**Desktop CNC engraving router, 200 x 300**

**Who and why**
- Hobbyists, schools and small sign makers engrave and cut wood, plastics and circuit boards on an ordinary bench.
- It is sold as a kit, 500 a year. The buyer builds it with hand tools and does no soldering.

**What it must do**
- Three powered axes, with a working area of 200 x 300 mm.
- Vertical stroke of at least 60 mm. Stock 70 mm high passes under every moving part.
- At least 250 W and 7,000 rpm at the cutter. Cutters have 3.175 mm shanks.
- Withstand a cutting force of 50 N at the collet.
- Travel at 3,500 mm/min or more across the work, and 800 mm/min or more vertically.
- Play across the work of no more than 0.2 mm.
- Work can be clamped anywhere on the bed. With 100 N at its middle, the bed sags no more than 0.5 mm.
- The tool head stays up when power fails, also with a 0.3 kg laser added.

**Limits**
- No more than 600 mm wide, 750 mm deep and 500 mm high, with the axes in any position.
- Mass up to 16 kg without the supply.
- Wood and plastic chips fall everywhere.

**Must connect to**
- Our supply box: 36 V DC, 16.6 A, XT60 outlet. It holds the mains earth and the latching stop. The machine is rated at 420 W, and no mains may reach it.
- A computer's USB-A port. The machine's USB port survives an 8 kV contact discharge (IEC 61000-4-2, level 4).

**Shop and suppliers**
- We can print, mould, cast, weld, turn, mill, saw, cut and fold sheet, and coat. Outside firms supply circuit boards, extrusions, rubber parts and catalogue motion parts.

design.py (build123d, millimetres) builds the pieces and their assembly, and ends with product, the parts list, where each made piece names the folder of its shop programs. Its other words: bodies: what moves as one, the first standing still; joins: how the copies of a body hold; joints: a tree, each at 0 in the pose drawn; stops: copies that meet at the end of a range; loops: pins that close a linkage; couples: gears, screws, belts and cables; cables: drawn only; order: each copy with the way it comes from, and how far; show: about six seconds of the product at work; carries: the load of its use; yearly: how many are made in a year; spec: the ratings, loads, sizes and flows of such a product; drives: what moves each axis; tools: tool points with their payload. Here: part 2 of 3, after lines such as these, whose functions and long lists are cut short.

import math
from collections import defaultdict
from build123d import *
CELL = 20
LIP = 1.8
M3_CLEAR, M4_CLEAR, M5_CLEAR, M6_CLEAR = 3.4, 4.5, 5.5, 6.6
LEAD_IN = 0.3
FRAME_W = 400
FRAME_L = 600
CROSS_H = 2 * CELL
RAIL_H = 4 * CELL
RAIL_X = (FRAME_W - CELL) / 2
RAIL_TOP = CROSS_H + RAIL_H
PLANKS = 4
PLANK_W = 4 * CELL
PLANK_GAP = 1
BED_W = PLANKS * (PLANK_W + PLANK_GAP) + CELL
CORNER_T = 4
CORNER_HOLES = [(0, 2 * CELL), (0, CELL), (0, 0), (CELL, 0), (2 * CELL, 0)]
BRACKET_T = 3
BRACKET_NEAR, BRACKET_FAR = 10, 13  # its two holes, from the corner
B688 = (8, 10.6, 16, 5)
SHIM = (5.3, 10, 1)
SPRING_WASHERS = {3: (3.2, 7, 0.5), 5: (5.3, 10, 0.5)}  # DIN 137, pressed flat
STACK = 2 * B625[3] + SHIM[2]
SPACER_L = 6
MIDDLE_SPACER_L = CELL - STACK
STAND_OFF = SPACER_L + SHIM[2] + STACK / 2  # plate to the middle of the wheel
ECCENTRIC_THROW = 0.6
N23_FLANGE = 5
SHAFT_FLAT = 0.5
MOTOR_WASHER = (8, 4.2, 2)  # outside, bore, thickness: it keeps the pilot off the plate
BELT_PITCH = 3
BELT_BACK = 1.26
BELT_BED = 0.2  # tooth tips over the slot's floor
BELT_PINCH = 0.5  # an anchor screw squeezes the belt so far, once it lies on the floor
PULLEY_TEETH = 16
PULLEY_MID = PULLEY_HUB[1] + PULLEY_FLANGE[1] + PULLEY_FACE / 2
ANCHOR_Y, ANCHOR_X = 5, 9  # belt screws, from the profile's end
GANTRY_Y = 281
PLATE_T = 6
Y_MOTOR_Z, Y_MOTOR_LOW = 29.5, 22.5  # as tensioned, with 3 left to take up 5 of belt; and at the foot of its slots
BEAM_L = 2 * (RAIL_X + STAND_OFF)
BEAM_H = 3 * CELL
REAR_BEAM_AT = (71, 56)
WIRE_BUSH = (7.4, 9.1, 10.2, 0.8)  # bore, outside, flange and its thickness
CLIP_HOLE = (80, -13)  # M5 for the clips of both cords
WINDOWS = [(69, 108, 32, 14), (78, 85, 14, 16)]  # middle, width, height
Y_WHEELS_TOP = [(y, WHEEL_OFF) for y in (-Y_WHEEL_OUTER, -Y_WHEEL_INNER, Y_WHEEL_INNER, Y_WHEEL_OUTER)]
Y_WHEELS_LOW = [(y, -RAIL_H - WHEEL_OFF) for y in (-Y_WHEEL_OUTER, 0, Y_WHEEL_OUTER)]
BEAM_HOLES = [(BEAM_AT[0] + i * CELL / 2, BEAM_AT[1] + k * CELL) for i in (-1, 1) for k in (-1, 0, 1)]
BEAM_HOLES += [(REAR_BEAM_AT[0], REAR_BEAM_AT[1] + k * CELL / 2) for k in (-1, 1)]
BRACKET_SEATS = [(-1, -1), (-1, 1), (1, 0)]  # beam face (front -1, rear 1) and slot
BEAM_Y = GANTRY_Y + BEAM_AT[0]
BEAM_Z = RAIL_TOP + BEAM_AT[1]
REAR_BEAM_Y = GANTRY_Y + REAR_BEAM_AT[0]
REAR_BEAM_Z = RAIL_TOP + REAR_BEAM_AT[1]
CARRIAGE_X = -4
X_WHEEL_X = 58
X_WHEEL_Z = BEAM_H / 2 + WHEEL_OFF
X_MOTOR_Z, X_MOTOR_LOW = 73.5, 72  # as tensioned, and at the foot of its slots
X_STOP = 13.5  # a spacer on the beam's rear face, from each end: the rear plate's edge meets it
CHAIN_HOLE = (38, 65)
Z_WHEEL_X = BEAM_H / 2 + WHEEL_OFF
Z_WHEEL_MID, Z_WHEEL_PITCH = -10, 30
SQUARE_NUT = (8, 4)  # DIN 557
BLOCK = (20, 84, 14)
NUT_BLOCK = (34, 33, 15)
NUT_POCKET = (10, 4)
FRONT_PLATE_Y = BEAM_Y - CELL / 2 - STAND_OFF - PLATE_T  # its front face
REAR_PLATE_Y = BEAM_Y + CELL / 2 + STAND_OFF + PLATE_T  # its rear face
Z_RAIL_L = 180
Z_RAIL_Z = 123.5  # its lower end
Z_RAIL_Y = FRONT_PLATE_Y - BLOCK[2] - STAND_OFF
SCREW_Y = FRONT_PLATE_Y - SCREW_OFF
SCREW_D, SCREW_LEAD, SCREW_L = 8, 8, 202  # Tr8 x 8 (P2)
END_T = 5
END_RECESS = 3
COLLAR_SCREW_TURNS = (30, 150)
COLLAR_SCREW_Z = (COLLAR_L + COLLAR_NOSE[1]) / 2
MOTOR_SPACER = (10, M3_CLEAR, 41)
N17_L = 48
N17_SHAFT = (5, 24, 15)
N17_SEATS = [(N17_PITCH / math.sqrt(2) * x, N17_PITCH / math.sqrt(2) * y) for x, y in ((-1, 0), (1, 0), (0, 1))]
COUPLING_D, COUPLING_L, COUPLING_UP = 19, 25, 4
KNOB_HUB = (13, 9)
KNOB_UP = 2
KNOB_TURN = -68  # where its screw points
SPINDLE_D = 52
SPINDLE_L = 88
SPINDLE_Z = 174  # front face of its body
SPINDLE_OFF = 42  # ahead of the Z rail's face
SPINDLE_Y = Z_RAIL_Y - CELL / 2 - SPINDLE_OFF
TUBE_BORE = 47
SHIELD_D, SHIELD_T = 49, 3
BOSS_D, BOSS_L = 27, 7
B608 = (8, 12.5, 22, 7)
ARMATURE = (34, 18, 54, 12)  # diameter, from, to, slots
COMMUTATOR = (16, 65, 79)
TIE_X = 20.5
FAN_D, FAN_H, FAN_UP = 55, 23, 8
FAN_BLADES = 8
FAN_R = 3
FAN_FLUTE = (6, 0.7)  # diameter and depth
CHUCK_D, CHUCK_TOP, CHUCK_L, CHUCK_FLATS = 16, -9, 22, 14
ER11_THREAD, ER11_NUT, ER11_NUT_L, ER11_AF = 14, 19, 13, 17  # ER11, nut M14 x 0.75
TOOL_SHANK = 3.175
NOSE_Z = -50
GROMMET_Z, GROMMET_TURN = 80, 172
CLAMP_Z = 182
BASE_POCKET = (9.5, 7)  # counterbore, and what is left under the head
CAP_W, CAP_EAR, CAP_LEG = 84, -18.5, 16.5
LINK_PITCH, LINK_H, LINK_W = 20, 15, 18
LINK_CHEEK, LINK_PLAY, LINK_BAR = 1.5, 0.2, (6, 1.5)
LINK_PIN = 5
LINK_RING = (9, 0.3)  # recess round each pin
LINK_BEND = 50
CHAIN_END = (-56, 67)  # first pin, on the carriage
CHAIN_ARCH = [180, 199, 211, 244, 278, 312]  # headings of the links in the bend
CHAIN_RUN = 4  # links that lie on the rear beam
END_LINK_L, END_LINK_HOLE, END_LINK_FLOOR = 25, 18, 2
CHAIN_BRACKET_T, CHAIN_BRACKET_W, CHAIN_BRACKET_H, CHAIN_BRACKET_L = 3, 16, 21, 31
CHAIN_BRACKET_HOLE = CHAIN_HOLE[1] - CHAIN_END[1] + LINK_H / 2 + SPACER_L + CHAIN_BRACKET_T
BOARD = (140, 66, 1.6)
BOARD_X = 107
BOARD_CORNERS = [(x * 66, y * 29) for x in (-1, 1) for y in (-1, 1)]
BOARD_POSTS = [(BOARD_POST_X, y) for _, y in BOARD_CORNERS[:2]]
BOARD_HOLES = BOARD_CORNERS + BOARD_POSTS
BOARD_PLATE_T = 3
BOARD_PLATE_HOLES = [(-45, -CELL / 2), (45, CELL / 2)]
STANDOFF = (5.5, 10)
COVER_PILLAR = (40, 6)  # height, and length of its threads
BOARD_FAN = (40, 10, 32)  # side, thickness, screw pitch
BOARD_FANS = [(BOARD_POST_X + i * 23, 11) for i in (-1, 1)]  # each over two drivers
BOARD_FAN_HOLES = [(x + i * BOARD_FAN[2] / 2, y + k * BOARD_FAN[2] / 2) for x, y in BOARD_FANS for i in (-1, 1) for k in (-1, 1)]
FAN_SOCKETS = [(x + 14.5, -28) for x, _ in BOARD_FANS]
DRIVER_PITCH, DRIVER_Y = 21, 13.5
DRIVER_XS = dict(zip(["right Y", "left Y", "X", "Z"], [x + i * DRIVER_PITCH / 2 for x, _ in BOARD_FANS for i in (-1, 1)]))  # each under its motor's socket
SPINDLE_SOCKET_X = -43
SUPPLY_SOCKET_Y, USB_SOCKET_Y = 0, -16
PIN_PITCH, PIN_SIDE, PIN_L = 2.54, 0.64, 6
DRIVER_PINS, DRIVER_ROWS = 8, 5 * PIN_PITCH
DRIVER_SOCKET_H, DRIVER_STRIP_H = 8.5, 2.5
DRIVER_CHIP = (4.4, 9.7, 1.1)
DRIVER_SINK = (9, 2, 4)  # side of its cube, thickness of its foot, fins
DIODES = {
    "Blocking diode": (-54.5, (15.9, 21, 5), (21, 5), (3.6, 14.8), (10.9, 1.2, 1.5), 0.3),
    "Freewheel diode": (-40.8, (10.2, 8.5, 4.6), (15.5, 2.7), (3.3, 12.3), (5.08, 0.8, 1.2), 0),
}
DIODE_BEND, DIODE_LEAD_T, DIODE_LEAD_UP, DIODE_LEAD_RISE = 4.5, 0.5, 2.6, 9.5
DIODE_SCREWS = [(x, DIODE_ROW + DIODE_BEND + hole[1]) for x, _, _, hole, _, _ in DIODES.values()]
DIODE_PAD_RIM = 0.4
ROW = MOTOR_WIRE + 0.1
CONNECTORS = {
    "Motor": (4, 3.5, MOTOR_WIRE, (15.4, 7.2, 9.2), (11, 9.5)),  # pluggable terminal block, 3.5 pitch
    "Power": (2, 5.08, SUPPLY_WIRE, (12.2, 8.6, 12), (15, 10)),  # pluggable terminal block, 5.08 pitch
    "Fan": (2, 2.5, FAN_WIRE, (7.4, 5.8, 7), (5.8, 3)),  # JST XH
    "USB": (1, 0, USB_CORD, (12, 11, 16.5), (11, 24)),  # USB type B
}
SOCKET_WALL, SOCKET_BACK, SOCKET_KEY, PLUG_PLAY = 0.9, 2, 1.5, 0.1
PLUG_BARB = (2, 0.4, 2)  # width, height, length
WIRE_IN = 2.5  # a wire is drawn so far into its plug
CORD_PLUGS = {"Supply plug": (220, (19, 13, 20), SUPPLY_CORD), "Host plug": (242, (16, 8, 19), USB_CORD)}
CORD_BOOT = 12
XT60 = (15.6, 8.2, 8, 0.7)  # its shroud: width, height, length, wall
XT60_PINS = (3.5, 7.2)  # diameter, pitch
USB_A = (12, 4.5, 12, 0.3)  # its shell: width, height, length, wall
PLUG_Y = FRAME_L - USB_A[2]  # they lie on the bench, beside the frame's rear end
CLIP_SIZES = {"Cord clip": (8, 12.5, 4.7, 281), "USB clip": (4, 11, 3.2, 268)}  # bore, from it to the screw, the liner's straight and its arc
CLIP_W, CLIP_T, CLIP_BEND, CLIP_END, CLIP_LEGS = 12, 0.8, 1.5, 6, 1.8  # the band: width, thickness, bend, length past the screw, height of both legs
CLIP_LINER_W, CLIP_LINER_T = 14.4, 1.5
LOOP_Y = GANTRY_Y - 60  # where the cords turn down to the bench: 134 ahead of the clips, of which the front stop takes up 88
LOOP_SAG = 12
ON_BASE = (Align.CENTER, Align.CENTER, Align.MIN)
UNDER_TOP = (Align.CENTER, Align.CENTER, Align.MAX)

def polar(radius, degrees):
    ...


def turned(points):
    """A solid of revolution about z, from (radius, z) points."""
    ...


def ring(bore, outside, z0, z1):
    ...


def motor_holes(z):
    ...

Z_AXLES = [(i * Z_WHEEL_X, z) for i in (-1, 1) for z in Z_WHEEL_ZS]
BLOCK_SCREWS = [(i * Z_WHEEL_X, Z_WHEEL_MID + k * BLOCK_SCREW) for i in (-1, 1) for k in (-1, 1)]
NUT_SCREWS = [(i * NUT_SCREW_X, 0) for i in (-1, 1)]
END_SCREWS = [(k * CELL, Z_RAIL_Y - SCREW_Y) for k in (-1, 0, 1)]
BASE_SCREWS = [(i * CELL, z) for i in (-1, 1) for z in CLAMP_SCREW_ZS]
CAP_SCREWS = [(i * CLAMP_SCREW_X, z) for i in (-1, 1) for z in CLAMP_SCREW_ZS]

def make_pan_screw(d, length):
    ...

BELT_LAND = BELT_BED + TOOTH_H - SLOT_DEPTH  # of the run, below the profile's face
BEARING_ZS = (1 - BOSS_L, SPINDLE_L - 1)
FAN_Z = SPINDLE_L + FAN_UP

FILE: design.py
def make_spindle_shields():
    r, seat, boss = SHIELD_D / 2, B608[2] / 2, BOSS_D / 2
    shield = [(B608[1] / 2 + 1, -BOSS_L), (boss - 1, -BOSS_L), (boss, 1 - BOSS_L), (boss, 0), (r, 0), (r, SHIELD_T), (TUBE_BORE / 2, SHIELD_T),
              (TUBE_BORE / 2, SHIELD_T + 1), (seat, SHIELD_T + 1), (seat, 1 - BOSS_L), (B608[1] / 2 + 1, 1 - BOSS_L)]
    with BuildPart() as shields:
        add([turned(shield), turned([(x, SPINDLE_L - z) for x, z in shield])])
        with Locations((0, TIE_X), (0, -TIE_X)):
            Hole(3 / 2)
        with PolarLocations(19, 4, 45):
            Hole(2.5)  # cooling air
    return shields.part


def make_spindle_tie_screws():
    one = make_pan_screw(3, SPINDLE_L)
    with BuildPart() as screws:
        with Locations((0, TIE_X, SPINDLE_L), (0, -TIE_X, SPINDLE_L)):
            add(one)
    return screws.part


def make_spindle_magnets():
    d, low, high, _ = ARMATURE
    with BuildPart() as magnets:
        add(ring(d + 1, TUBE_BORE, low - 2, high + 2))
        Box(CELL, SPINDLE_D, 2 * SPINDLE_L, mode=Mode.SUBTRACT)
    return magnets.part


def make_spindle_brushes():
    d, low, _ = COMMUTATOR
    with BuildPart() as brushes:
        with Locations((0, 0, low + 3)):
            Box(SPINDLE_D, 6, 7, align=ON_BASE)
        add(ring(d + 0.1, TUBE_BORE, 0, SPINDLE_L), mode=Mode.INTERSECT)
    return brushes.part


def make_spindle_grommet():
    with BuildPart() as grommet:
        with Locations(Plane((TUBE_BORE / 2, 0, GROMMET_Z), z_dir=(1, 0, 0))):
            add(turned([(2.5, 0), (3.5, 0), (3.5, 2.5), (5, 2.5), (5, 3.5), (4, 4.5), (2.5, 4.5)]))
    return grommet.part


def make_spindle_bearings():
    with BuildPart() as bearings:
        for z in BEARING_ZS:
            add(ring(B608[0] + 0.05, B608[2], z, z + B608[3]))
    return bearings.part


def make_spindle_shaft():
    """With the ER11 chuck that is pressed onto its end."""
    low, nose, r = CHUCK_TOP - CHUCK_L, NOSE_Z + 5, B608[0] / 2
    with BuildPart() as shaft:
        add(turned([(0, nose + 14), (3.5, nose + 14), (5.5, nose), (ER11_THREAD / 2, nose), (ER11_THREAD / 2, low), (CHUCK_D / 2, low), (CHUCK_D / 2, CHUCK_TOP),
                    (r, CHUCK_TOP), (r, FAN_Z + FAN_H - 1), (0, FAN_Z + FAN_H - 1)]))
        with Locations(*[(i * CHUCK_FLATS, 0, low + 3) for i in (-1, 1)]):
            Box(CHUCK_FLATS, CHUCK_D, 8, align=ON_BASE, mode=Mode.SUBTRACT)
    return shaft.part


def make_spindle_armature():
    d, low, high, slots = ARMATURE
    with BuildPart() as armature:
        with BuildSketch(Plane.XY.offset(low)):
            Circle(d / 2)
            Circle(B608[0] / 2, mode=Mode.SUBTRACT)
            with PolarLocations(d / 2, slots):
                Rectangle(6, 2, mode=Mode.SUBTRACT)
        extrude(amount=high - low)
    return armature.part


def make_spindle_windings():
    """Both winding heads and the commutator."""
    (d, low, high, _), (bars, start, end), r = ARMATURE, COMMUTATOR, B608[0] / 2
    with BuildPart() as windings:
        add(turned([(r, low - 9), (d / 2 - 7, low - 9), (d / 2 - 2, low - 4), (d / 2 - 2, low), (r, low)]))
        add(turned([(r, high), (d / 2 - 2, high), (d / 2 - 2, high + 4), (bars / 2, start), (bars / 2, end), (r, end)]))
    return windings.part


def make_spindle_fan():
    r, top, (flute, deep) = FAN_D / 2, FAN_Z + FAN_H, FAN_FLUTE
    with BuildPart() as fan:
        add(turned([(B608[0] / 2, FAN_Z + 2), (7, FAN_Z + 2), (7, top - 2), (r - 2, top - 2), (r - 2, FAN_Z), (r, FAN_Z), (r, top), (B608[0] / 2, top)]))
        fillet(fan.edges().group_by(Axis.Z)[-1].sort_by(SortBy.RADIUS)[-1], FAN_R)
        with Locations((0, 0, FAN_Z)), PolarLocations(r + flute / 2 - deep, FAN_BLADES, 180 / FAN_BLADES):
            Cylinder(flute / 2, FAN_H, align=ON_BASE, mode=Mode.SUBTRACT)
        with BuildSketch(Plane.XY.offset(top)):
            with PolarLocations(14, FAN_BLADES, 180 / FAN_BLADES):
                Polygon((-5, -2), (5, -5.5), (5, 5.5), (-5, 2), align=None)
        extrude(amount=-2, mode=Mode.SUBTRACT)
        with BuildSketch(Plane.XY.offset(top - 2)):
            with PolarLocations(16.5, FAN_BLADES):
                Rectangle(CELL, 1.2)
        extrude(amount=5 - FAN_H)
    return fan.part


def make_collet():
    nose = NOSE_Z + 5
    with BuildPart() as collet:
        add(turned([(TOOL_SHANK / 2, NOSE_Z), (4, NOSE_Z), (5.5, NOSE_Z + 2.5), (5.5, nose), (3.5, nose + 14), (TOOL_SHANK / 2, nose + 14)]))
        with Locations((0, 0, NOSE_Z)):
            for turn in (0, 90):
                Box(CHUCK_D, 0.4, 14, rotation=(0, 0, turn), align=ON_BASE, mode=Mode.SUBTRACT)
    return collet.part


def make_collet_nut():
    r, top = ER11_NUT / 2, NOSE_Z + ER11_NUT_L
    with BuildPart() as nut:
        add(turned([(4, NOSE_Z), (r - 1.5, NOSE_Z), (r, NOSE_Z + 1.5), (r, top - 0.5), (r - 0.5, top), (ER11_THREAD / 2, top), (ER11_THREAD / 2, NOSE_Z + 2.5), (5.5, NOSE_Z + 2.5)]))
        with BuildSketch(Plane.XY.offset(NOSE_Z)):
            Circle(ER11_NUT)
            RegularPolygon(ER11_AF / 2, 6, major_radius=False, mode=Mode.SUBTRACT)
        extrude(amount=6.5, mode=Mode.SUBTRACT)
    return nut.part


# Drag chain: a link runs along x from its pins at the origin to its eyes; it bends toward +y, and is LINK_W wide along z

OUTER_Z = LINK_W / 2 - LINK_CHEEK
INNER_Z = OUTER_Z - LINK_PLAY - LINK_CHEEK


def cheek(eye, root, clear):
    """A cheek's outline: round at x = eye, running to x = root, where it clears the next link's cheek."""
    way, r = math.copysign(1, root - eye), LINK_H / 2
    with BuildSketch() as outline:
        with Locations((eye, 0)):
            Circle(r)
        with Locations(((eye + root) / 2, 0)):
            Rectangle(abs(root - eye), LINK_H)
        if clear:
            with Locations((root, 0)):
                Circle(r + LINK_PLAY, mode=Mode.SUBTRACT)
                x, y = polar(LINK_H, 90 - LINK_BEND)
                Polygon((0, 0), (0, y), (-way * x, y), align=None, mode=Mode.SUBTRACT)
    return outline.sketch


def link(outer, inner, bars):
    with BuildPart() as part:
        for side in (-1, 1):
            if outer:
                with BuildSketch(Plane.XY.offset(side * OUTER_Z)):
                    add(outer)
                extrude(amount=side * LINK_CHEEK, dir=(0, 0, 1))
            with BuildSketch(Plane.XY.offset(side * INNER_Z)):
                add(inner)
            extrude(amount=side * LINK_CHEEK, dir=(0, 0, 1))
        for x, y, long, thick in bars:
            with Locations((x, y)):
                Box(long, thick, LINK_W)
    return part.part


def eye_faces(x):
    return [Plane((x, 0, side * LINK_W / 2), z_dir=(0, 0, side)) for side in (-1, 1)]


def make_chain_link():
    bars = [(LINK_PITCH / 2, side * (LINK_H - LINK_BAR[1]) / 2, *LINK_BAR) for side in (-1, 1)]
    body = link(cheek(LINK_PITCH, 0, True), cheek(0, LINK_PITCH, True), bars)
    with BuildPart() as part:
        add(body)
        add(link_pins())
        with Locations(*eye_faces(LINK_PITCH)):
            CounterBoreHole(LINK_PIN / 2 + 0.1, LINK_RING[0] / 2, LINK_RING[1], LINK_CHEEK)
    return part.part


def link_pins():
    with BuildPart() as pins:
        Cylinder(LINK_PIN / 2, LINK_W)
        Box(LINK_H, LINK_H, 2 * INNER_Z, mode=Mode.SUBTRACT)
    return pins.part


def end_link(way, floor_side, cheek_z):
    """Its eye or pin lies at the origin; it runs along way, and its floor takes one M5 screw."""
    outline = cheek(0, way * END_LINK_L, False)
    floor = floor_side * (LINK_H - END_LINK_FLOOR) / 2
    with BuildPart() as part:
        for side in (-1, 1):
            with BuildSketch(Plane.XY.offset(side * cheek_z)):
                add(outline)
            extrude(amount=side * LINK_CHEEK, dir=(0, 0, 1))
        with Locations((way * END_LINK_HOLE, floor)):
            Box(2 * (END_LINK_L - END_LINK_HOLE), END_LINK_FLOOR, 2 * cheek_z)
            Cylinder(M5_CLEAR / 2, END_LINK_FLOOR, rotation=(90, 0, 0), mode=Mode.SUBTRACT)
    return part.part


def make_chain_moving_end():
    body = end_link(-1, 1, OUTER_Z)
    with BuildPart() as part:
        add(body)
        with Locations(*eye_faces(0)):
            CounterBoreHole(LINK_PIN / 2 + 0.1, LINK_RING[0] / 2, LINK_RING[1], LINK_CHEEK)
    return part.part


def make_chain_fixed_end():
    body, pins = end_link(1, -1, INNER_Z), link_pins()
    with BuildPart() as part:
        add([body, pins])
    return part.part


# Electric parts


def make_wire_bush():
    """Its flange lies on z = 0."""
    bore, outside, flange, thick = WIRE_BUSH
    return turned([(bore / 2, -PLATE_T), (outside / 2, -PLATE_T), (outside / 2, 0), (flange / 2, 0), (flange / 2, thick), (bore / 2, thick)])


def clip_height(kind):
    """From the face under a clip to the middle of its cord."""
    return CLIP_SIZES[kind][0] / 2 + CLIP_LINER_T + CLIP_T


def make_clip_band(kind):
    """Its lower leg lies on z = 0; the cord runs along y, and the screw stands at +x."""
    arm, middle, upper = CLIP_SIZES[kind][1], clip_height(kind), CLIP_LEGS - CLIP_T / 2
    r, bend = middle - CLIP_T / 2, CLIP_BEND + CLIP_T / 2
    fall = math.degrees(math.asin((middle - upper - bend) / (r + bend)))
    foot = polar(r + bend, fall)[0]
    with BuildPart() as band:
        with BuildLine(Plane.XZ) as path:
            Line((arm + CLIP_END, CLIP_T / 2), (0, CLIP_T / 2))
            CenterArc((0, middle), r, -90, -270 - fall)
            CenterArc((foot, upper + bend), bend, 180 - fall, 90 + fall)
            Line((foot, upper), (arm + CLIP_END, upper))
        with BuildSketch(Plane((arm + CLIP_END, 0, CLIP_T / 2), x_dir=(0, 1, 0), z_dir=(-1, 0, 0))):
            Rectangle(CLIP_W, CLIP_T)
        sweep(path=path.line)
        with Locations((arm, 0)):
            Hole(SHIM[0] / 2)
        fillet(band.edges().filter_by(Axis.Z).group_by(Axis.X)[-1], 0.4 * CLIP_W)
    return band.part


def make_clip_liner(kind):
    """A channel that grips the band's edges; the screw presses its lips flat."""
    _, _, straight, arc = CLIP_SIZES[kind]
    with BuildPart() as liner:
        with BuildSketch(Plane.YZ) as channel:
            with Locations((0, CLIP_LINER_T / 2)):
                Rectangle(CLIP_LINER_W, CLIP_LINER_T + 2 * CLIP_T)
            with Locations((0, CLIP_T / 2)):
                Rectangle(CLIP_W + 0.1, CLIP_T + 0.1, mode=Mode.SUBTRACT)
            Rectangle(CLIP_W - 4, 2 * CLIP_T, mode=Mode.SUBTRACT)
        extrude(amount=straight)
        revolve(channel.sketch, axis=Axis((0, 0, clip_height(kind)), (0, 1, 0)), revolution_arc=arc)
        split(bisect_by=Plane.XY)
    return liner.part


def keyed(wide, high):
    """The outline of a plug that goes in one way round only."""
    with BuildSketch() as outline:
        Rectangle(wide, high)
        chamfer(outline.vertices().group_by(Axis.Y)[0], SOCKET_KEY)
    return outline.sketch


def make_socket(kind):
    """Its mouth lies on z = 0; the plug's barb catches in the window at +y. Its contacts are left out"""
    wide, high, deep = CONNECTORS[kind][3]
    mouth = keyed(wide - 2 * SOCKET_WALL, high - 2 * SOCKET_WALL)
    with BuildPart() as socket:
        Box(wide, high, deep, align=UNDER_TOP)
        extrude(mouth, amount=SOCKET_BACK - deep, mode=Mode.SUBTRACT)
        with Locations((0, high / 2, -deep / 3)):
            Box(PLUG_BARB[0] + 2 * PLUG_PLAY, high, PLUG_BARB[2] + PLUG_PLAY, mode=Mode.SUBTRACT)
    return socket.part


def make_plug(kind):
    """Its shoulder lies on z = 0, and its wires come in from +z; the barb has a ramp each way."""
    poles, pitch, wire, (wide, high, deep), (tall, long) = CONNECTORS[kind]
    rim, (barb_w, barb_h, barb_l) = SOCKET_WALL + PLUG_PLAY, PLUG_BARB
    nose = keyed(wide - 2 * rim, high - 2 * rim)
    with BuildPart() as plug:
        extrude(nose, amount=SOCKET_BACK + PLUG_PLAY - deep)
        chamfer(plug.edges().group_by(Axis.Z)[0], LEAD_IN)
        with BuildSketch(Plane.YZ):
            with Locations((high / 2 - rim, -deep / 3)):
                Polygon((0, -barb_l / 2), (barb_h + PLUG_PLAY, 0.3 * barb_l), (0, barb_l / 2), align=None)
        extrude(amount=barb_w / 2, both=True)
        with Locations((0, (tall - high) / 2)):
            Box(wide - rim, tall, long, align=ON_BASE)
        with Locations((0, 0, long)), GridLocations(pitch, 0, poles, 1):
            Hole(wire / 2 + PLUG_PLAY, WIRE_IN)
        if tall > high:  # a terminal block's screws
            with Locations(Plane((0, tall - high / 2, long / 2), x_dir=(1, 0, 0), z_dir=(0, 1, 0))), GridLocations(pitch, 0, poles, 1):
                Hole(0.4 * pitch, 2)
    return plug.part


def cord_grip(kind):
    """A plug's moulded grip: its front lies on z = 0, and the cord leaves its boot toward -z."""
    _, (wide, high, long), cord = CORD_PLUGS[kind]
    with BuildPart() as grip:
        with BuildSketch():
            RectangleRounded(wide, high, 0.3 * high)
        extrude(amount=-long)
        with Locations((0, 0, -long)):
            Cone(cord / 2 + 0.5, high / 2 - 0.5, CORD_BOOT, align=UNDER_TOP)
        with Locations(Plane((0, 0, -long - CORD_BOOT), z_dir=(0, 0, -1))):
            Hole(cord / 2, CORD_BOOT / 2)
    return grip.part


def make_supply_plug():
    """XT60: two cut corners key its shroud."""
    (wide, high, long, wall), (pin, pitch) = XT60, XT60_PINS
    grip = cord_grip("Supply plug")
    with BuildPart() as plug:
        add(grip)
        for inset, mode in ((0, Mode.ADD), (wall, Mode.SUBTRACT)):
            with BuildSketch() as outline:
                Rectangle(wide - 2 * inset, high - 2 * inset)
                chamfer(outline.vertices().group_by(Axis.X)[0], SOCKET_KEY)
            extrude(amount=long, mode=mode)
        with GridLocations(pitch, 0, 2, 1):
            Cylinder(pin / 2, long - wall, align=ON_BASE)
    return plug.part


def make_host_plug():
    """USB type A: its insert fills half of the shell. Its contacts are left out"""
    wide, high, long, wall = USB_A
    grip = cord_grip("Host plug")
    with BuildPart() as plug:
        add(grip)
        Box(wide, high, long, align=ON_BASE)
        Box(wide - 2 * wall, high / 2 - wall, long, align=(Align.CENTER, Align.MAX, Align.MIN), mode=Mode.SUBTRACT)
    return plug.part


def make_driver_socket():
    """Strip and contacts in one, without their tails"""
    with BuildPart() as socket:
        Box(DRIVER_PINS * PIN_PITCH, PIN_PITCH, DRIVER_SOCKET_H, align=ON_BASE)
        with Locations((0, 0, DRIVER_SOCKET_H)), GridLocations(PIN_PITCH, 0, DRIVER_PINS, 1):
            Box(PIN_SIDE - 0.02, PIN_SIDE - 0.02, PIN_L + 0.5, align=UNDER_TOP, mode=Mode.SUBTRACT)
    return socket.part


DRIVER_TOP = DRIVER_STRIP_H + BOARD[2]


def make_stepper_driver():
    """Its pin strips stand on the sockets at z = 0."""
    long = DRIVER_PINS * PIN_PITCH
    with BuildPart() as driver:
        with GridLocations(0, DRIVER_ROWS, 1, 2):
            Box(long, PIN_PITCH, DRIVER_STRIP_H, align=ON_BASE)
        with Locations((0, 0, DRIVER_TOP)):
            Box(long, DRIVER_ROWS + PIN_PITCH, BOARD[2], align=UNDER_TOP)
            Box(*DRIVER_CHIP, align=ON_BASE)
        with Locations((0, 0, -PIN_L)), GridLocations(PIN_PITCH, DRIVER_ROWS, DRIVER_PINS, 2):
            Box(PIN_SIDE, PIN_SIDE, PIN_L + DRIVER_TOP + 1, align=ON_BASE)
    return driver.part


def make_driver_heat_sink():
    side, foot, fins = DRIVER_SINK
    with BuildPart() as sink:
        with Locations((0, 0, DRIVER_TOP + DRIVER_CHIP[2])):
            Box(side, side, foot, align=ON_BASE)
            with GridLocations((side - 1) / (fins - 1), 0, fins, 1):
                Box(1, side, side, align=ON_BASE)
    return sink.part


def make_diode(kind):
    """Its back lies on z = 0 and its screw on the z axis; its leads are bent up through the board."""
    _, body, tab, (hole, reach), (pitch, lead, _), _ = DIODES[kind]
    from_foot = (Align.CENTER, Align.MIN, Align.MIN)
    with BuildPart() as diode:
        with Locations((0, -reach)):
            Box(*body, align=from_foot)
            Box(body[0], *tab, align=from_foot)
        Hole(hole / 2)
        with Locations((0, -reach - DIODE_BEND, DIODE_LEAD_UP)), GridLocations(pitch, 0, 2, 1):
            Box(lead, DIODE_BEND, DIODE_LEAD_T, align=from_foot)
            Box(lead, DIODE_LEAD_T, DIODE_LEAD_RISE, align=ON_BASE)
    return diode.part


def make_diode_pad():
    _, (wide, long, _), _, (_, reach), _, thick = DIODES["Blocking diode"]
    with BuildPart() as pad:
        with Locations((0, long / 2 - reach)):
            Box(wide + 2 * DIODE_PAD_RIM, long + 2 * DIODE_PAD_RIM, thick, align=ON_BASE)
        Hole(M3_CLEAR / 2)
    return pad.part


# Where each copy goes, and how it gets there

X, Y, Z = Vector(1, 0, 0), Vector(0, 1, 0), Vector(0, 0, 1)
PLACES = defaultdict(list)
BODIES = defaultdict(list, frame=[])
JOINS, JOINTS, COUPLES, ORDER, X_STOPS = [], [], [], [], []


def put(piece, body, at, z=Z, x=None):
    """Places a copy with its origin at a point and its own z and x along the given ways; gives its name."""
    PLACES[piece].append(Location(Plane(at, x_dir=x, z_dir=z)))
    BODIES[body].append(name := f"{piece}-{len(PLACES[piece])}")
    return name


def step(copies, way=None, travel=None):
    copies = [copies] if isinstance(copies, str) else list(copies)
    return {"put": copies} if way is None else {"put": copies, "from": list(way), "travel": travel}


def group(name, steps):
    ORDER.append({"group": name, "steps": steps})
    return "@" + name


def hinge(body, on, at, axis, **more):
    JOINTS.append({"name": body, "type": "hinge", "on": on, "moves": body, "at": list(at), "axis": list(axis), **more})


def screw(piece, body, at, out, room=2):
    """A screw whose head bears at a point and faces out."""
    return step(put(piece, body, at, out), out, int(piece.rpartition("x")[2]) + room)


def washed(piece, body, at, out, washer=None):
    """A screw on a spring washer of its size, or on the washer named; the washer bears at the point."""
    d = int(piece.rpartition("M")[2][0])
    thick = SHIM[2] if washer else SPRING_WASHERS[d][2]
    return [step(put(washer or f"Spring washer M{d}", body, at, out), out, 20), screw(piece, body, at + out * thick, out, 20 if washer else 2)]


def slot_nut(body, at, out, tail, end, travel, piece="Slot nut"):
    """A nut under a point of a profile's face, slid in from the end that lies along end."""
    return step(put(piece, body, at - out * LIP, out, tail), end, travel)


def wheel(carrier, axis_name, rail, middle, out):
    """A V-wheel, bought with its two bearings pressed in."""
    body = f"{axis_name} wheel {sum(j['name'].startswith(axis_name + ' wheel') for j in JOINTS) + 1}"
    tyre = put("Wheel tyre", body, middle, out)
    hinge(body, carrier, middle, out)
    COUPLES.append({"follows": body, "drive": axis_name, "between": [tyre, rail], "friction": True})
    return [tyre, put("Wheel bearing outer ring", body, middle, out), put("Wheel bearing inner ring", carrier, middle, out)]


def spacer(body, at, out, throw=None):
    """A plain spacer on a plate's face, or an eccentric one whose spigot lies off along throw."""
    if throw is None:
        return put("Wheel spacer", body, at, out)
    return put("Eccentric spacer", body, at + throw * ECCENTRIC_THROW, out, throw)


def stack(body, axis_name, rail, face, out, throw):
    """Spacer, shim and wheel on a face."""
    return [step(spacer(body, face, out, throw), out, 33),
            step(put("Shim", body, face + out * SPACER_L, out), out, 27),
            step(wheel(body, axis_name, rail, face + out * STAND_OFF, out), out, 27)]


def axle(body, axis_name, rail, face, out, throw=None):
    """One wheel on a bolt through a plate."""
    return [screw("Pan screw M5x35", body, face - out * PLATE_T, -out), *stack(body, axis_name, rail, face, out, throw),
            step(put("Lock nut M5", body, face + out * (STAND_OFF + STACK / 2), out), out, 14)]


def z_axle(face, throw):
    """The bolt goes in from the front, into a nut in the plate's pocket: a wheel is changed with the carriage on the beam."""
    end = face - Y * (STAND_OFF + STACK / 2)
    return [step(put("Square nut", "carriage", face + Y * (BLOCK[2] + PLATE_T - SQUARE_NUT[1]), Y, X), Y, 10), *stack("carriage", "Z", "Z rail-1", face, -Y, throw),
            step(put("Shim", "carriage", end, -Y), -Y, 10), *washed("Pan screw M5x40", "carriage", end - Y * SHIM[2], -Y)]


def belt_motor(body, rotor, axis_name, belt, face, out, leads, turn):
    """A stepper behind a plate, with its pulley over the slot; face is the point of its axis on the wheels' side.

    The two bolts behind the wheels hold themselves in their slots, so the motor is slackened and raised with the wheels on.
    """
    flange, across = face - out * (PLATE_T + MOTOR_WASHER[2]), Z.cross(out)
    holes = [across * u + Z * v for u, v in motor_holes(0)]
    side = (-leads).cross(out)
    motor = [put("Belt motor caps", body, flange, out, side), put("Belt motor stator", body, flange, out, side), put("Belt motor shaft", rotor, flange, out, Z)]
    hub = face + out * (STAND_OFF - PULLEY_MID)
    pulley = [put("Pulley", rotor, hub, out, Z), put("Pulley screws", rotor, hub, out, Z)]
    hinge(rotor, body, face, out)
    COUPLES.append({"follows": rotor, "drive": axis_name, "between": [pulley[0], belt], "ratio": turn * 360 / (PULLEY_TEETH * BELT_PITCH)})
    return [*(step(put("Button screw M4x20" if h.Z > 0 else "Carriage bolt M4x20", body, face + h, out, Z), out, 22) for h in holes),
            step([put("Motor washer", body, flange + h, out) for h in holes], -out, 16),
            step(motor, -out, 25),
            step([put("Lock nut M4", body, flange - out * N23_FLANGE + h, -out, h.cross(out)) for h in holes], -out, 50),
            step(pulley, out, 20)]


def bracket(body, corner, far_leg, near_leg):
    return put("Angle bracket", body, corner, far_leg.cross(near_leg), far_leg)


def anchor(body, at, inward):
    """A screw in a slot nut, whose tip pinches a belt's end against the slot's floor."""
    return [slot_nut(body, at, Z, inward, -inward, 25, "Belt nut"), screw("Pan screw M5x6", body, at + Z * (BELT_LAND + BELT_BACK + 6 - BELT_BED - BELT_PINCH), Z)]


def build_side(side):
    """A side plate with its seven wheels and its motor."""
    name, out, n = {-1: "left", 1: "right"}[side], X * -side, (side + 3) // 2
    face = Vector(side * BEAM_L / 2, GANTRY_Y, RAIL_TOP)
    steps = [step(put("Side plate", "gantry", face - X * (PLATE_T if side < 0 else 0), X, Y))]
    steps.append(step(put("Wire bush", "gantry", face + Vector(side * PLATE_T, *REAR_BEAM_AT), -out), -out, 10))
    JOINS.append([f"Wire bush-{n}", f"Side plate-{n}", "press"])
    steps += belt_motor("gantry", f"{name} Y rotor", "Y", f"Y belt loop-{n}", face + Z * Y_MOTOR_Z, out, -Z if side < 0 else Y, -side)
    for wheels, throw in ((Y_WHEELS_TOP, None), (Y_WHEELS_LOW, Y)):
        for y, z in wheels:
            steps += axle("gantry", "Y", f"Side rail-{n}", face + Vector(0, y, z), out, throw)
    return group(f"{name} side", steps)

def build_z_axis():
    """The front plate with the Z wheels, and the slide between them."""
    face = Vector(CARRIAGE_X, FRONT_PLATE_Y, BEAM_Z)
    on = lambda x, z, back=0: face + Vector(x, back, z)
    steps = [step(put("Front plate", "carriage", on(0, 0, PLATE_T), -Y, X))]
    for piece, side in (("Fixed block", -1), ("Eccentric block", 1)):
        steps.append(step(put(piece, "carriage", on(side * Z_WHEEL_X, Z_WHEEL_MID), -Y, X), -Y, 10))
    steps += [screw("Sunk screw M4x16", "carriage", on(x, z, PLATE_T), Y) for x, z in BLOCK_SCREWS]
    for x, z in Z_AXLES:
        steps += z_axle(on(x, z, -BLOCK[2]), Z if x > 0 else None)
    foot, turn = Vector(CARRIAGE_X, SCREW_Y, Z_RAIL_Z), Vector(*polar(1, KNOB_TURN))
    head = foot + Z * Z_RAIL_L
    steps.append(step([put("Nut block", "carriage", face, -Y, X), put("Nut block screw", "carriage", face, -Y, X), put("Lead screw", "Z rotor", foot - Z * (END_T - 1))], -Y, 45))
    steps += [screw("Pan screw M5x16", "carriage", on(x, z, NUT_POCKET[1] - NUT_BLOCK[2]), -Y) for x, z in NUT_SCREWS]
    steps.append(step(put("Z rail", "slide", (CARRIAGE_X, Z_RAIL_Y, Z_RAIL_Z), Z, X), Z, 210))
    for x, z in BASE_SCREWS:
        steps.append(slot_nut("slide", Vector(CARRIAGE_X + x, Z_RAIL_Y - CELL / 2, CLAMP_Z + z), -Y, -Z, Z, 140))
    ends = []
    for name, at, out in (("top", head, Z), ("bottom", foot, -Z)):
        nose = at - out * (B688[3] - END_RECESS)
        plate = put("Z end plate", "slide", at + out * END_T, -out, Y.cross(-out))
        rings = [put("Screw bearing outer ring", "slide", nose, out), put("Screw bearing inner ring", "Z rotor", nose, out)]
        JOINS.append([rings[0], plate, "press"])
        grubs = [X * u + (-out).cross(X) * v for u, v in (polar(1, a) for a in COLLAR_SCREW_TURNS)]
        ends.append([step(put("Lock collar", "Z rotor", nose, -out, X), out, 35),
                     step(group(f"{name} plate", [step(plate), step(rings, -out, 8)]), out, 30),
                     *(screw("Pan screw M5x16", "slide", at + Vector(x, y) + out * END_T, out) for x, y in END_SCREWS),
                     *(screw("Set screw M3x3", "Z rotor", nose - out * COLLAR_SCREW_Z + way * (SCREW_D / 2 + 3), way) for way in grubs)])
    deck = head + Z * END_T
    flange, hub = deck + Z * MOTOR_SPACER[2], deck + Z * COUPLING_UP
    knob = flange + Z * (N17_L + KNOB_UP)
    motor = [put("Z motor caps", "slide", flange, -Z, (1, -1, 0)), put("Z motor stator", "slide", flange, -Z, (1, -1, 0)), put("Z motor shaft", "Z rotor", flange, -Z, -turn)]
    steps += [*ends[0],
              step([put("Coupling", "Z rotor", hub, Z, -turn), put("Coupling screws", "Z rotor", hub, Z, -turn)], Z, 20),
              step([put("Motor spacer", "slide", deck + Vector(seat)) for seat in N17_SEATS], Z, 10),
              step(motor, Z, 30),
              *(part for seat in N17_SEATS for part in washed("Cap screw M3x50", "slide", head + Vector(seat), -Z)),
              *ends[1],
              step(put("Knob", "Z rotor", knob, Z, turn), Z, 20),
              screw("Cap screw M4x10", "Z rotor", knob + Z * (KNOB_HUB[1] / 2) + turn * (N17_SHAFT[0] / 2 - SHAFT_FLAT + 10), turn)]
    hinge("Z rotor", "slide", foot, Z)
    COUPLES.append({"follows": "Z rotor", "drive": "Z", "between": ["Lead screw-1", "Nut block-1"], "ratio": 360 / SCREW_LEAD, "unit": True})
    return steps


def build_carriage():
    """The Z axis and the rear plate with the X motor, joined by four wheel bolts."""
    rear = Vector(CARRIAGE_X, REAR_PLATE_Y, BEAM_Z)
    bolt = rear + Vector(-CHAIN_HOLE[0], 0, CHAIN_HOLE[1])
    back = group("rear plate", [
        step(put("Rear plate", "carriage", rear, -Y, X)),
        step(put("Chain bracket", "carriage", bolt - Z * CHAIN_BRACKET_HOLE, Z, X), Y, 10),
        screw("Pan screw M5x16", "carriage", bolt + Y * CHAIN_BRACKET_T, Y),
        step(put("Lock nut M5", "carriage", bolt - Y * PLATE_T, -Y), -Y, 12),
        *belt_motor("carriage", "X rotor", "X", "X belt loop-1", rear + Vector(0, -PLATE_T, X_MOTOR_Z), -Y, Z, 1),
        step([spacer("carriage", rear + Vector(i * X_WHEEL_X, -PLATE_T, -X_WHEEL_Z), -Y, X * i) for i in (-1, 1)], -Y, 8)])
    steps, shims, nuts = build_z_axis(), [], []
    for i, k in ((-1, 1), (1, 1), (-1, -1), (1, -1)):
        at = lambda y: Vector(CARRIAGE_X + i * X_WHEEL_X, y, BEAM_Z + k * X_WHEEL_Z)
        near, far = FRONT_PLATE_Y + PLATE_T, REAR_PLATE_Y - PLATE_T
        steps += [screw("Pan screw M5x65", "carriage", at(FRONT_PLATE_Y), -Y),
                  step(spacer("carriage", at(near), Y, X * i if k < 0 else None), Y, 65),
                  step(put("Shim", "carriage", at(near + SPACER_L), Y), Y, 60),
                  step(wheel("carriage", "X", "Beam-1", at(near + STAND_OFF), Y), Y, 60),
                  step(put("Middle spacer", "carriage", at(BEAM_Y - MIDDLE_SPACER_L / 2), Y), Y, 45),
                  step(wheel("carriage", "X", "Beam-2", at(far - STAND_OFF), Y), Y, 40),
                  step(put("Shim", "carriage", at(far - SPACER_L), -Y), Y, 25)]
        if k > 0:
            steps.append(step(spacer("carriage", at(far), -Y), Y, 25))
        shims.append(put("Shim", "carriage", at(REAR_PLATE_Y), Y))  # it spreads the nut's load round the eccentric's wide hole
        nuts.append(put("Lock nut M5", "carriage", at(REAR_PLATE_Y + SHIM[2]), Y))
    return group("carriage", [*steps, step(back, Y, 40), step(shims, Y, 12), step(nuts, Y, 12)])


def build_gantry():
    """Beams, carriage and side plates, with the side rails fed through the wheels."""
    carriage, sides = build_carriage(), {side: build_side(side) for side in (-1, 1)}
    beam = lambda piece, y, z: put(piece, "gantry", (-BEAM_L / 2, y, z), X, Z)
    belt = Vector(0, BEAM_Y + CELL / 2, BEAM_Z + BEAM_H / 2)
    steps = [step(carriage), *(step(beam("Beam", BEAM_Y + i * CELL / 2, BEAM_Z), -X, BEAM_L) for i in (-1, 1)),
             {"put": [put("X belt", "gantry", belt, -Y, X), put("X belt loop", "carriage", belt + X * CARRIAGE_X, -Y, X)], "in_place": "threaded"}]
    for side in sides:
        out, end = X * side, Vector(side * BEAM_L / 2, GANTRY_Y, RAIL_TOP)
        steps += anchor("gantry", belt + out * (BEAM_L / 2 - ANCHOR_X), -out)
        corners = [(Vector(end.X, BEAM_Y + face * CELL, BEAM_Z + k * CELL), Y * face) for face, k in BRACKET_SEATS]
        steps += [slot_nut("gantry", corner - out * BRACKET_FAR, face, -out, out, 35) for corner, face in corners]
        stop = Vector(side * (BEAM_L / 2 - X_STOP), BEAM_Y + CELL, BEAM_Z + CELL)
        X_STOPS.append(put("Stop spacer", "gantry", stop, Y))
        steps += [slot_nut("gantry", stop, Y, -out, out, 40), step(X_STOPS[-1], Y, 10), *washed("Pan screw M5x12", "gantry", stop + Y * SPACER_L, Y)]
        if side > 0:
            back = Vector(BOARD_X, REAR_BEAM_Y + CELL / 2, REAR_BEAM_Z)
            steps.append(step(beam("Rear beam", REAR_BEAM_Y, REAR_BEAM_Z), Y, 40))
            steps += [screw("Pan screw M5x16", "gantry", Vector(-end.X - PLATE_T, GANTRY_Y + y, RAIL_TOP + z), -out) for y, z in BEAM_HOLES[6:]]
            steps += [slot_nut("gantry", back + Vector(-u, 0, v), Y, X, X, 150) for u, v in BOARD_PLATE_HOLES]
            steps.append(slot_nut("gantry", CHAIN_PINS[-1] + Vector(END_LINK_HOLE, 0, -LINK_H / 2), Z, X, X, 230))
        steps.append(step(sides[side], out, 40))
        steps += [screw("Pan screw M5x16", "gantry", end + Vector(side * PLATE_T, y, z), out) for y, z in BEAM_HOLES[:8 if side > 0 else 6]]
        for corner, face in corners:
            steps += [step(bracket("gantry", corner, -out, face), face, 25),
                      screw("Pan screw M5x8", "gantry", corner + face * BRACKET_T - out * BRACKET_FAR, face),
                      step(put("Lock nut M5", "gantry", corner + face * BRACKET_NEAR - out * BRACKET_T, -out, Y), face, 20),
                      screw("Pan screw M5x16", "gantry", corner + face * BRACKET_NEAR + out * PLATE_T, out)]
    steps += [step(put("Side rail", "frame", (side * RAIL_X, 0, RAIL_TOP - RAIL_H / 2), Y, Z), -Y, FRAME_L) for side in sides]
    return group("gantry", steps)


ENDS = ((0, -Y), (FRAME_L, Y))


def build_bed():
    """Planks and cross members, joined from below by angle brackets."""
    left = [k * (PLANK_W + PLANK_GAP) - BED_W / 2 for k in range(PLANKS + 1)]
    front, rear = (put("Cross member", "frame", Vector(-FRAME_W / 2, y, CROSS_H / 2) - out * (CELL / 2), X, Z) for y, out in ENDS)
    planks = [put("Bed plank", "frame", (x + PLANK_W / 2, 0, CROSS_H + CELL / 2), Y, X) for x in left[:-1]]
    planks.append(put("Bed strip", "frame", (left[-1] + CELL / 2, 0, CROSS_H + CELL / 2), Y, X))
    steps = [step(front), *(step(plank, Z, 30) for plank in planks), step(rear, Y, 30)]
    for y, out in ENDS:
        for x in [x + 1.5 * CELL for x in left[:-1]] + [left[-1] + CELL / 2]:
            corner = Vector(x, y, CROSS_H) - out * CELL
            under, beside = corner - out * BRACKET_FAR, corner - Z * BRACKET_NEAR
            steps += [slot_nut("frame", under, -Z, -out, out, 55), slot_nut("frame", beside, -out, -X, X, FRAME_W / 2 - x + 20),
                      step(bracket("frame", corner, -out, -Z), -Z, 30),
                      screw("Pan screw M5x8", "frame", beside - out * BRACKET_T, -out), screw("Pan screw M5x8", "frame", under - Z * BRACKET_T, -Z)]
    return group("bed", steps)


def tie_frame():
    """Corner plates and Y belts."""
    steps = []
    for side in (-1, 1):
        for y, out in ENDS:
            corner, inward = Vector(side * RAIL_X, y, CROSS_H - CELL / 2), X * -side
            holes = [corner + inward * u + Z * v for u, v in CORNER_HOLES]
            normal = inward.cross(Z)
            steps += [slot_nut("frame", hole, out, inward, -inward, 70) for hole in holes[:1:-1]]
            steps.append(step(put("Corner plate", "frame", corner + out * (CORNER_T if normal.dot(out) < 0 else 0), normal, inward), out, 10))
            steps += [screw("Pan screw M5x16", "frame", hole + out * CORNER_T, out) for hole in holes[:2]]
            steps += [part for hole in holes[2:] for part in washed("Pan screw M5x10", "frame", hole + out * CORNER_T, out)]
        slot = Vector(side * RAIL_X, 0, RAIL_TOP)
        steps.append({"put": [put("Y belt", "frame", slot + Y * (FRAME_L / 2), X, Y), put("Y belt loop", "gantry", slot + Y * GANTRY_Y, X, Y)], "in_place": "threaded"})
        for y, out in ENDS:
            steps += anchor("frame", slot + Y * y - out * ANCHOR_Y, -out)
    return steps


SPINDLE_STATOR = ["Spindle tube", "Spindle shields", "Spindle tie screws", "Spindle magnets", "Spindle brushes", "Spindle grommet", "Spindle bearings"]
SPINDLE_ROTOR = ["Spindle shaft", "Spindle armature", "Spindle windings", "Spindle fan", "Collet", "Collet nut"]
SPINDLE_AT = Vector(CARRIAGE_X, SPINDLE_Y, SPINDLE_Z)


def fit_spindle():
    axis = Vector(CARRIAGE_X, SPINDLE_Y, CLAMP_Z)
    motor = [put(piece, "slide", SPINDLE_AT, Z, (*polar(1, GROMMET_TURN), 0)) for piece in SPINDLE_STATOR]
    motor += [put(piece, "spindle", SPINDLE_AT, Z, (1, 1, 0)) for piece in SPINDLE_ROTOR]
    hinge("spindle", "slide", SPINDLE_AT, -Z)
    JOINS.extend([["Spindle tube-1", "Clamp cap-1", "clamp"], ["Spindle tube-1", "Clamp base-1", "clamp"]])
    return [step(put("Clamp base", "slide", axis, Z, X), -Y, 20),
            *(screw("Cap screw M5x12", "slide", axis + Vector(x, SPINDLE_OFF - BASE_POCKET[1], z), -Y) for x, z in BASE_SCREWS),
            step(motor, -Y, 40), step(put("Clamp cap", "slide", axis, Z, X), -Y, 50),
            *(screw("Cap screw M6x50", "slide", axis + Vector(x, CAP_EAR, z), -Y) for x, z in CAP_SCREWS)]


def chain_headings():
    """The bend as it hangs, one link that brings it down to the rear beam, and the run on it."""
    left = BEAM_Z + CHAIN_END[1] + sum(polar(LINK_PITCH, a)[1] for a in CHAIN_ARCH) - (REAR_BEAM_Z + CELL + LINK_H / 2)
    return CHAIN_ARCH + [360 - math.degrees(math.asin(left / LINK_PITCH))] + [360] * CHAIN_RUN


def heading(degrees):
    x, z = polar(1, degrees)
    return Vector(x, 0, z)


CHAIN_HEADINGS = chain_headings()
CHAIN_PINS = [Vector(CARRIAGE_X + CHAIN_END[0], REAR_BEAM_Y, BEAM_Z + CHAIN_END[1])]
for a in CHAIN_HEADINGS:
    CHAIN_PINS.append(CHAIN_PINS[-1] + heading(a) * LINK_PITCH)
CHAIN_BENDS = [b - a for a, b in zip(CHAIN_HEADINGS, CHAIN_HEADINGS[1:] + [360])]
LINKS = [f"link {k + 1}" for k in range(len(CHAIN_HEADINGS))]


def fit_chain():
    chain = [put("Chain moving end", "carriage", CHAIN_PINS[0], -Y, -X),
             *(put("Chain link", body, pin, -Y, heading(a)) for body, pin, a in zip(LINKS, CHAIN_PINS, CHAIN_HEADINGS)),
             put("Chain fixed end", "gantry", CHAIN_PINS[-1], -Y, X)]
    for k, bent in reversed(list(enumerate(CHAIN_BENDS))):
        hinge(LINKS[k], (LINKS + ["gantry"])[k + 1], CHAIN_PINS[k + 1], Y, range=[-bent, LINK_BEND - bent], limp=True)
    floor = Vector(END_LINK_HOLE, 0, END_LINK_FLOOR - LINK_H / 2)
    shelf = CHAIN_PINS[0] + floor - Z * (END_LINK_FLOOR + SPACER_L)
    return [step(spacer("carriage", shelf, Z), Z, 10),
            *({"put": [link], "in_place": "opened"} for link in chain),  # the links come snapped together, and are laid in as one
            *washed("Pan screw M5x8", "gantry", CHAIN_PINS[-1] + floor, Z, "Shim"), *washed("Pan screw M5x20", "carriage", CHAIN_PINS[0] + floor, Z, "Shim"),
            step(put("Lock nut M5", "carriage", shelf - Z * CHAIN_BRACKET_T, -Z, Y), -Z, 10)]


def on_board(u, v, above):
    """A point over the board plate's back, from the board's own sizes."""
    return Vector(BOARD_X - u, REAR_BEAM_Y + CELL / 2 + above, REAR_BEAM_Z + v)


BOARD_UP = BOARD_PLATE_T + STANDOFF[1]
BOARD_FACE = BOARD_UP + BOARD[2]
COVER_UP = BOARD_FACE + COVER_PILLAR[0]  # the fans' screws end 25 over the board, the drivers' heat sinks 22.7


def on_edge(kind, u, v, out):
    return kind, on_board(u, v, BOARD_FACE + CONNECTORS[kind][3][1] / 2), out, Y


# The board's connectors: kind, middle of the socket's mouth, the way it faces, and the side of its latch
PORTS = {axis: on_edge("Motor", u, BOARD[1] / 2, Z) for axis, u in DRIVER_XS.items()}
PORTS |= {"spindle": on_edge("Power", SPINDLE_SOCKET_X, BOARD[1] / 2, Z), "supply": on_edge("Power", -BOARD[0] / 2, SUPPLY_SOCKET_Y, X), "USB": on_edge("USB", -BOARD[0] / 2, USB_SOCKET_Y, X)}
PORTS |= {f"fan {n}": ("Fan", on_board(u, v, BOARD_FACE + CONNECTORS["Fan"][3][2]), Y, Z) for n, (u, v) in enumerate(FAN_SOCKETS, 1)}


def fit_board():
    """Plate, board with its sockets and drivers, plugs, and the cover with the fans."""
    seats = {kind: on_board(u, v, BOARD_PLATE_T + DIODES[kind][-1]) for kind, (u, v) in zip(DIODES, DIODE_SCREWS)}
    plate = group("board plate", [step(put("Board plate", "gantry", on_board(0, 0, 0), Y, -X)),
                                  step([put("Standoff", "gantry", on_board(u, v, BOARD_PLATE_T), Y) for u, v in BOARD_HOLES], Y, 10),
                                  *(screw("Pan screw M3x8", "gantry", on_board(u, v, 0), -Y) for u, v in BOARD_HOLES)])
    board, diodes = put("Control board", "gantry", on_board(0, 0, BOARD_UP), Y, -X), [put(kind, "gantry", seat, Y, -X) for kind, seat in seats.items()]
    sockets, drivers, plugs = [], [], []
    for kind, at, out, latch in PORTS.values():
        sockets.append(put(f"{kind} socket", "gantry", at, out, latch.cross(out)))
        plugs.append(step(plug := put(f"{kind} plug", "gantry", at, out, latch.cross(out)), out, 20))
        JOINS.append([plug, sockets[-1], "snap"])
    for u in DRIVER_XS.values():
        sockets += [put("Driver socket", "gantry", on_board(u, DRIVER_Y + k * DRIVER_ROWS / 2, BOARD_FACE), Y, -X) for k in (-1, 1)]
        parts = [put(piece, "gantry", on_board(u, DRIVER_Y, BOARD_FACE + DRIVER_SOCKET_H), Y, -X) for piece in ("Stepper driver", "Driver heat sink")]
        drivers.append(step(parts, Y, 10))
        JOINS.extend([parts[0], socket, "press"] for socket in sockets[-2:])
    JOINS.extend([part, board, "solder"] for part in diodes + sockets)
    fitted = group("control board", [step(board), step(sockets, Y, 10), step(diodes, -Y, 10), *drivers])
    cover = group("board cover", [step(put("Board cover", "gantry", on_board(0, 0, COVER_UP), Y, -X)),
                                  step([put("Board fan", "gantry", on_board(u, v, COVER_UP - BOARD_FAN[1]), Y, -X) for u, v in BOARD_FANS], -Y, 10),
                                  *(screw("Pan screw M3x18", "gantry", on_board(u, v, COVER_UP + BOARD_PLATE_T), Y) for u, v in BOARD_FAN_HOLES),
                                  step([put("Lock nut M3", "gantry", on_board(u, v, COVER_UP - BOARD_FAN[1]), -Y) for u, v in BOARD_FAN_HOLES], -Y, 8)])
    return [step(plate, Y, 20), *(screw("Pan screw M5x8", "gantry", on_board(u, v, BOARD_PLATE_T), Y) for u, v in BOARD_PLATE_HOLES),
            step(put("Diode pad", "gantry", on_board(*DIODE_SCREWS[0], BOARD_PLATE_T), Y, -X), Y, 20), step(fitted, Y, 20),  # with thermal paste under the other diode
            *(screw("Pan screw M3x6", "gantry", on_board(u, v, BOARD_FACE), Y) for u, v in BOARD_POSTS),
            step([put("Cover pillar", "gantry", on_board(u, v, BOARD_FACE), Y) for u, v in BOARD_CORNERS], Y, 10),
            *(part for kind, seat in seats.items() for part in washed("Pan screw M3x10", "gantry", seat + Y * DIODES[kind][2][1], Y)), *plugs,
            step(cover, Y, 20), *(screw("Pan screw M3x8", "gantry", on_board(u, v, COVER_UP + BOARD_PLATE_T), Y) for u, v in BOARD_CORNERS)]


CLIP_AT = Vector(BEAM_L / 2 + PLATE_T, GANTRY_Y + CLIP_HOLE[0], RAIL_TOP + CLIP_HOLE[1])
CLIPS = {"Cord clip": (CLIP_AT, -Z), "USB clip": (CLIP_AT + X * (CLIP_LEGS + SHIM[2]), Z)}  # seat, and the side on which its cord lies


def fit_cords():
    """The clips on the right side plate, and the cords' plugs on the bench."""
    lower, upper = (step([put(piece, "gantry", seat + side * CLIP_SIZES[kind][1], X, -side) for piece in (kind, f"{kind} liner")], X, 20) for kind, (seat, side) in CLIPS.items())
    return [lower, step(put("Shim", "gantry", CLIP_AT + X * CLIP_LEGS, X), X, 20), upper,
            *washed("Pan screw M5x10", "gantry", CLIP_AT + X * (2 * CLIP_LEGS + SHIM[2]), X),
            *(step(put(piece, "frame", (x, PLUG_Y, high / 2), Y, X), Z, 20) for piece, (x, (_, high, _), _) in CORD_PLUGS.items())]


ORDER.extend([step(build_bed()), step(build_gantry(), Z, 120), *tie_frame(), *fit_spindle(), *fit_chain(), *fit_board(), *fit_cords()])

# Wires. A way is a list of (body, point, heading, the direction in which the wires lie side by side).


def wires(d, colours, way):
    middle = (len(colours) - 1) / 2
    return [{"d": d, "finish": f"{colour} plastic", "through": [[body, list(Vector(at) + across * (k - middle)), list(Vector(along).normalized())] for body, at, along, across in way]}
            for k, colour in enumerate(colours)]


def into_plug(port, order, straight=10):
    """The last two points of a way, in the plug of a port; order is the direction in which its wires lie."""
    kind, mouth, out, _ = PORTS[port]
    _, pitch, _, _, (_, long) = CONNECTORS[kind]
    return [("gantry", mouth + out * (long + far), -out, order * pitch) for far in (straight, -WIRE_IN)]


def through_chain(lane, row):
    """Into the moving end from above, along the links at a lane toward the outside of the bend, and up out of the fixed end."""
    way = [("carriage", CHAIN_PINS[0] + Vector(15 - lane, 0, 14), -Z, row)]
    for body, pin, a in zip(LINKS, CHAIN_PINS, CHAIN_HEADINGS):
        way.append((body, pin + heading(a) * (LINK_PITCH / 2) + heading(a - 90) * lane, heading(a), row))
    return way + [("gantry", CHAIN_PINS[-1] + Vector(END_LINK_HOLE, 0, 7 - lane), (1, 0, 0.4), row)]


def over_beam(port, order, lane, row, top):
    """From the chain's fixed end, over the board plate and down into a plug."""
    start, x = CHAIN_PINS[-1].X + END_LINK_HOLE, PORTS[port][1].X
    return [("gantry", ((2 * start + x) / 3, REAR_BEAM_Y + 2, RAIL_TOP + 102 - lane), (1, 0.1, 0.5), row), ("gantry", (x - 16, REAR_BEAM_Y + 16, top), (1, 0.7, 0), row), *into_plug(port, order, 6)]


def from_right_plate(port, z, top):
    """In through the right side plate's lower window, and over to a motor's plug."""
    y, x, row = GANTRY_Y + WINDOWS[1][0], BEAM_L / 2, Y * ROW
    return [("gantry", (x + PLATE_T + 2, y, z), -X, row), ("gantry", (x - 2, y, z), -X, row), ("gantry", (x - 13, y, z + 22), (-0.3, 0, 1), row),
            ("gantry", (PORTS[port][1].X + 24, y + 10, top), (-1, 0.3, 0), row), *into_plug(port, X)]


def rolling_loop(clip, plug):
    """Through a clip, forward and down in a bend that rolls beside the rail, and back along the bench to its plug."""
    (seat, side), (x, (_, high, long), cord) = CLIPS[clip], CORD_PLUGS[plug]
    held, boot = seat + side * CLIP_SIZES[clip][1] + X * clip_height(clip), Vector(x, PLUG_Y - long - CORD_BOOT, high / 2)
    top = held.Z - LOOP_SAG
    bend = (top - cord / 2) / 2
    way = [*(("gantry", held + Y * (k * CLIP_W), -Y) for k in (1, -1)), ("gantry", (held.X + 4, LOOP_Y, top), -Y), ("gantry", (x, LOOP_Y - bend, top - bend), -Z),
           ("gantry", (x, LOOP_Y, cord / 2), Y), ("frame", (x, boot.Y - 40, cord / 2), Y), ("frame", boot, Y), ("frame", boot + Y * (CORD_BOOT / 2), Y)]
    return [(*point, X) for point in way]
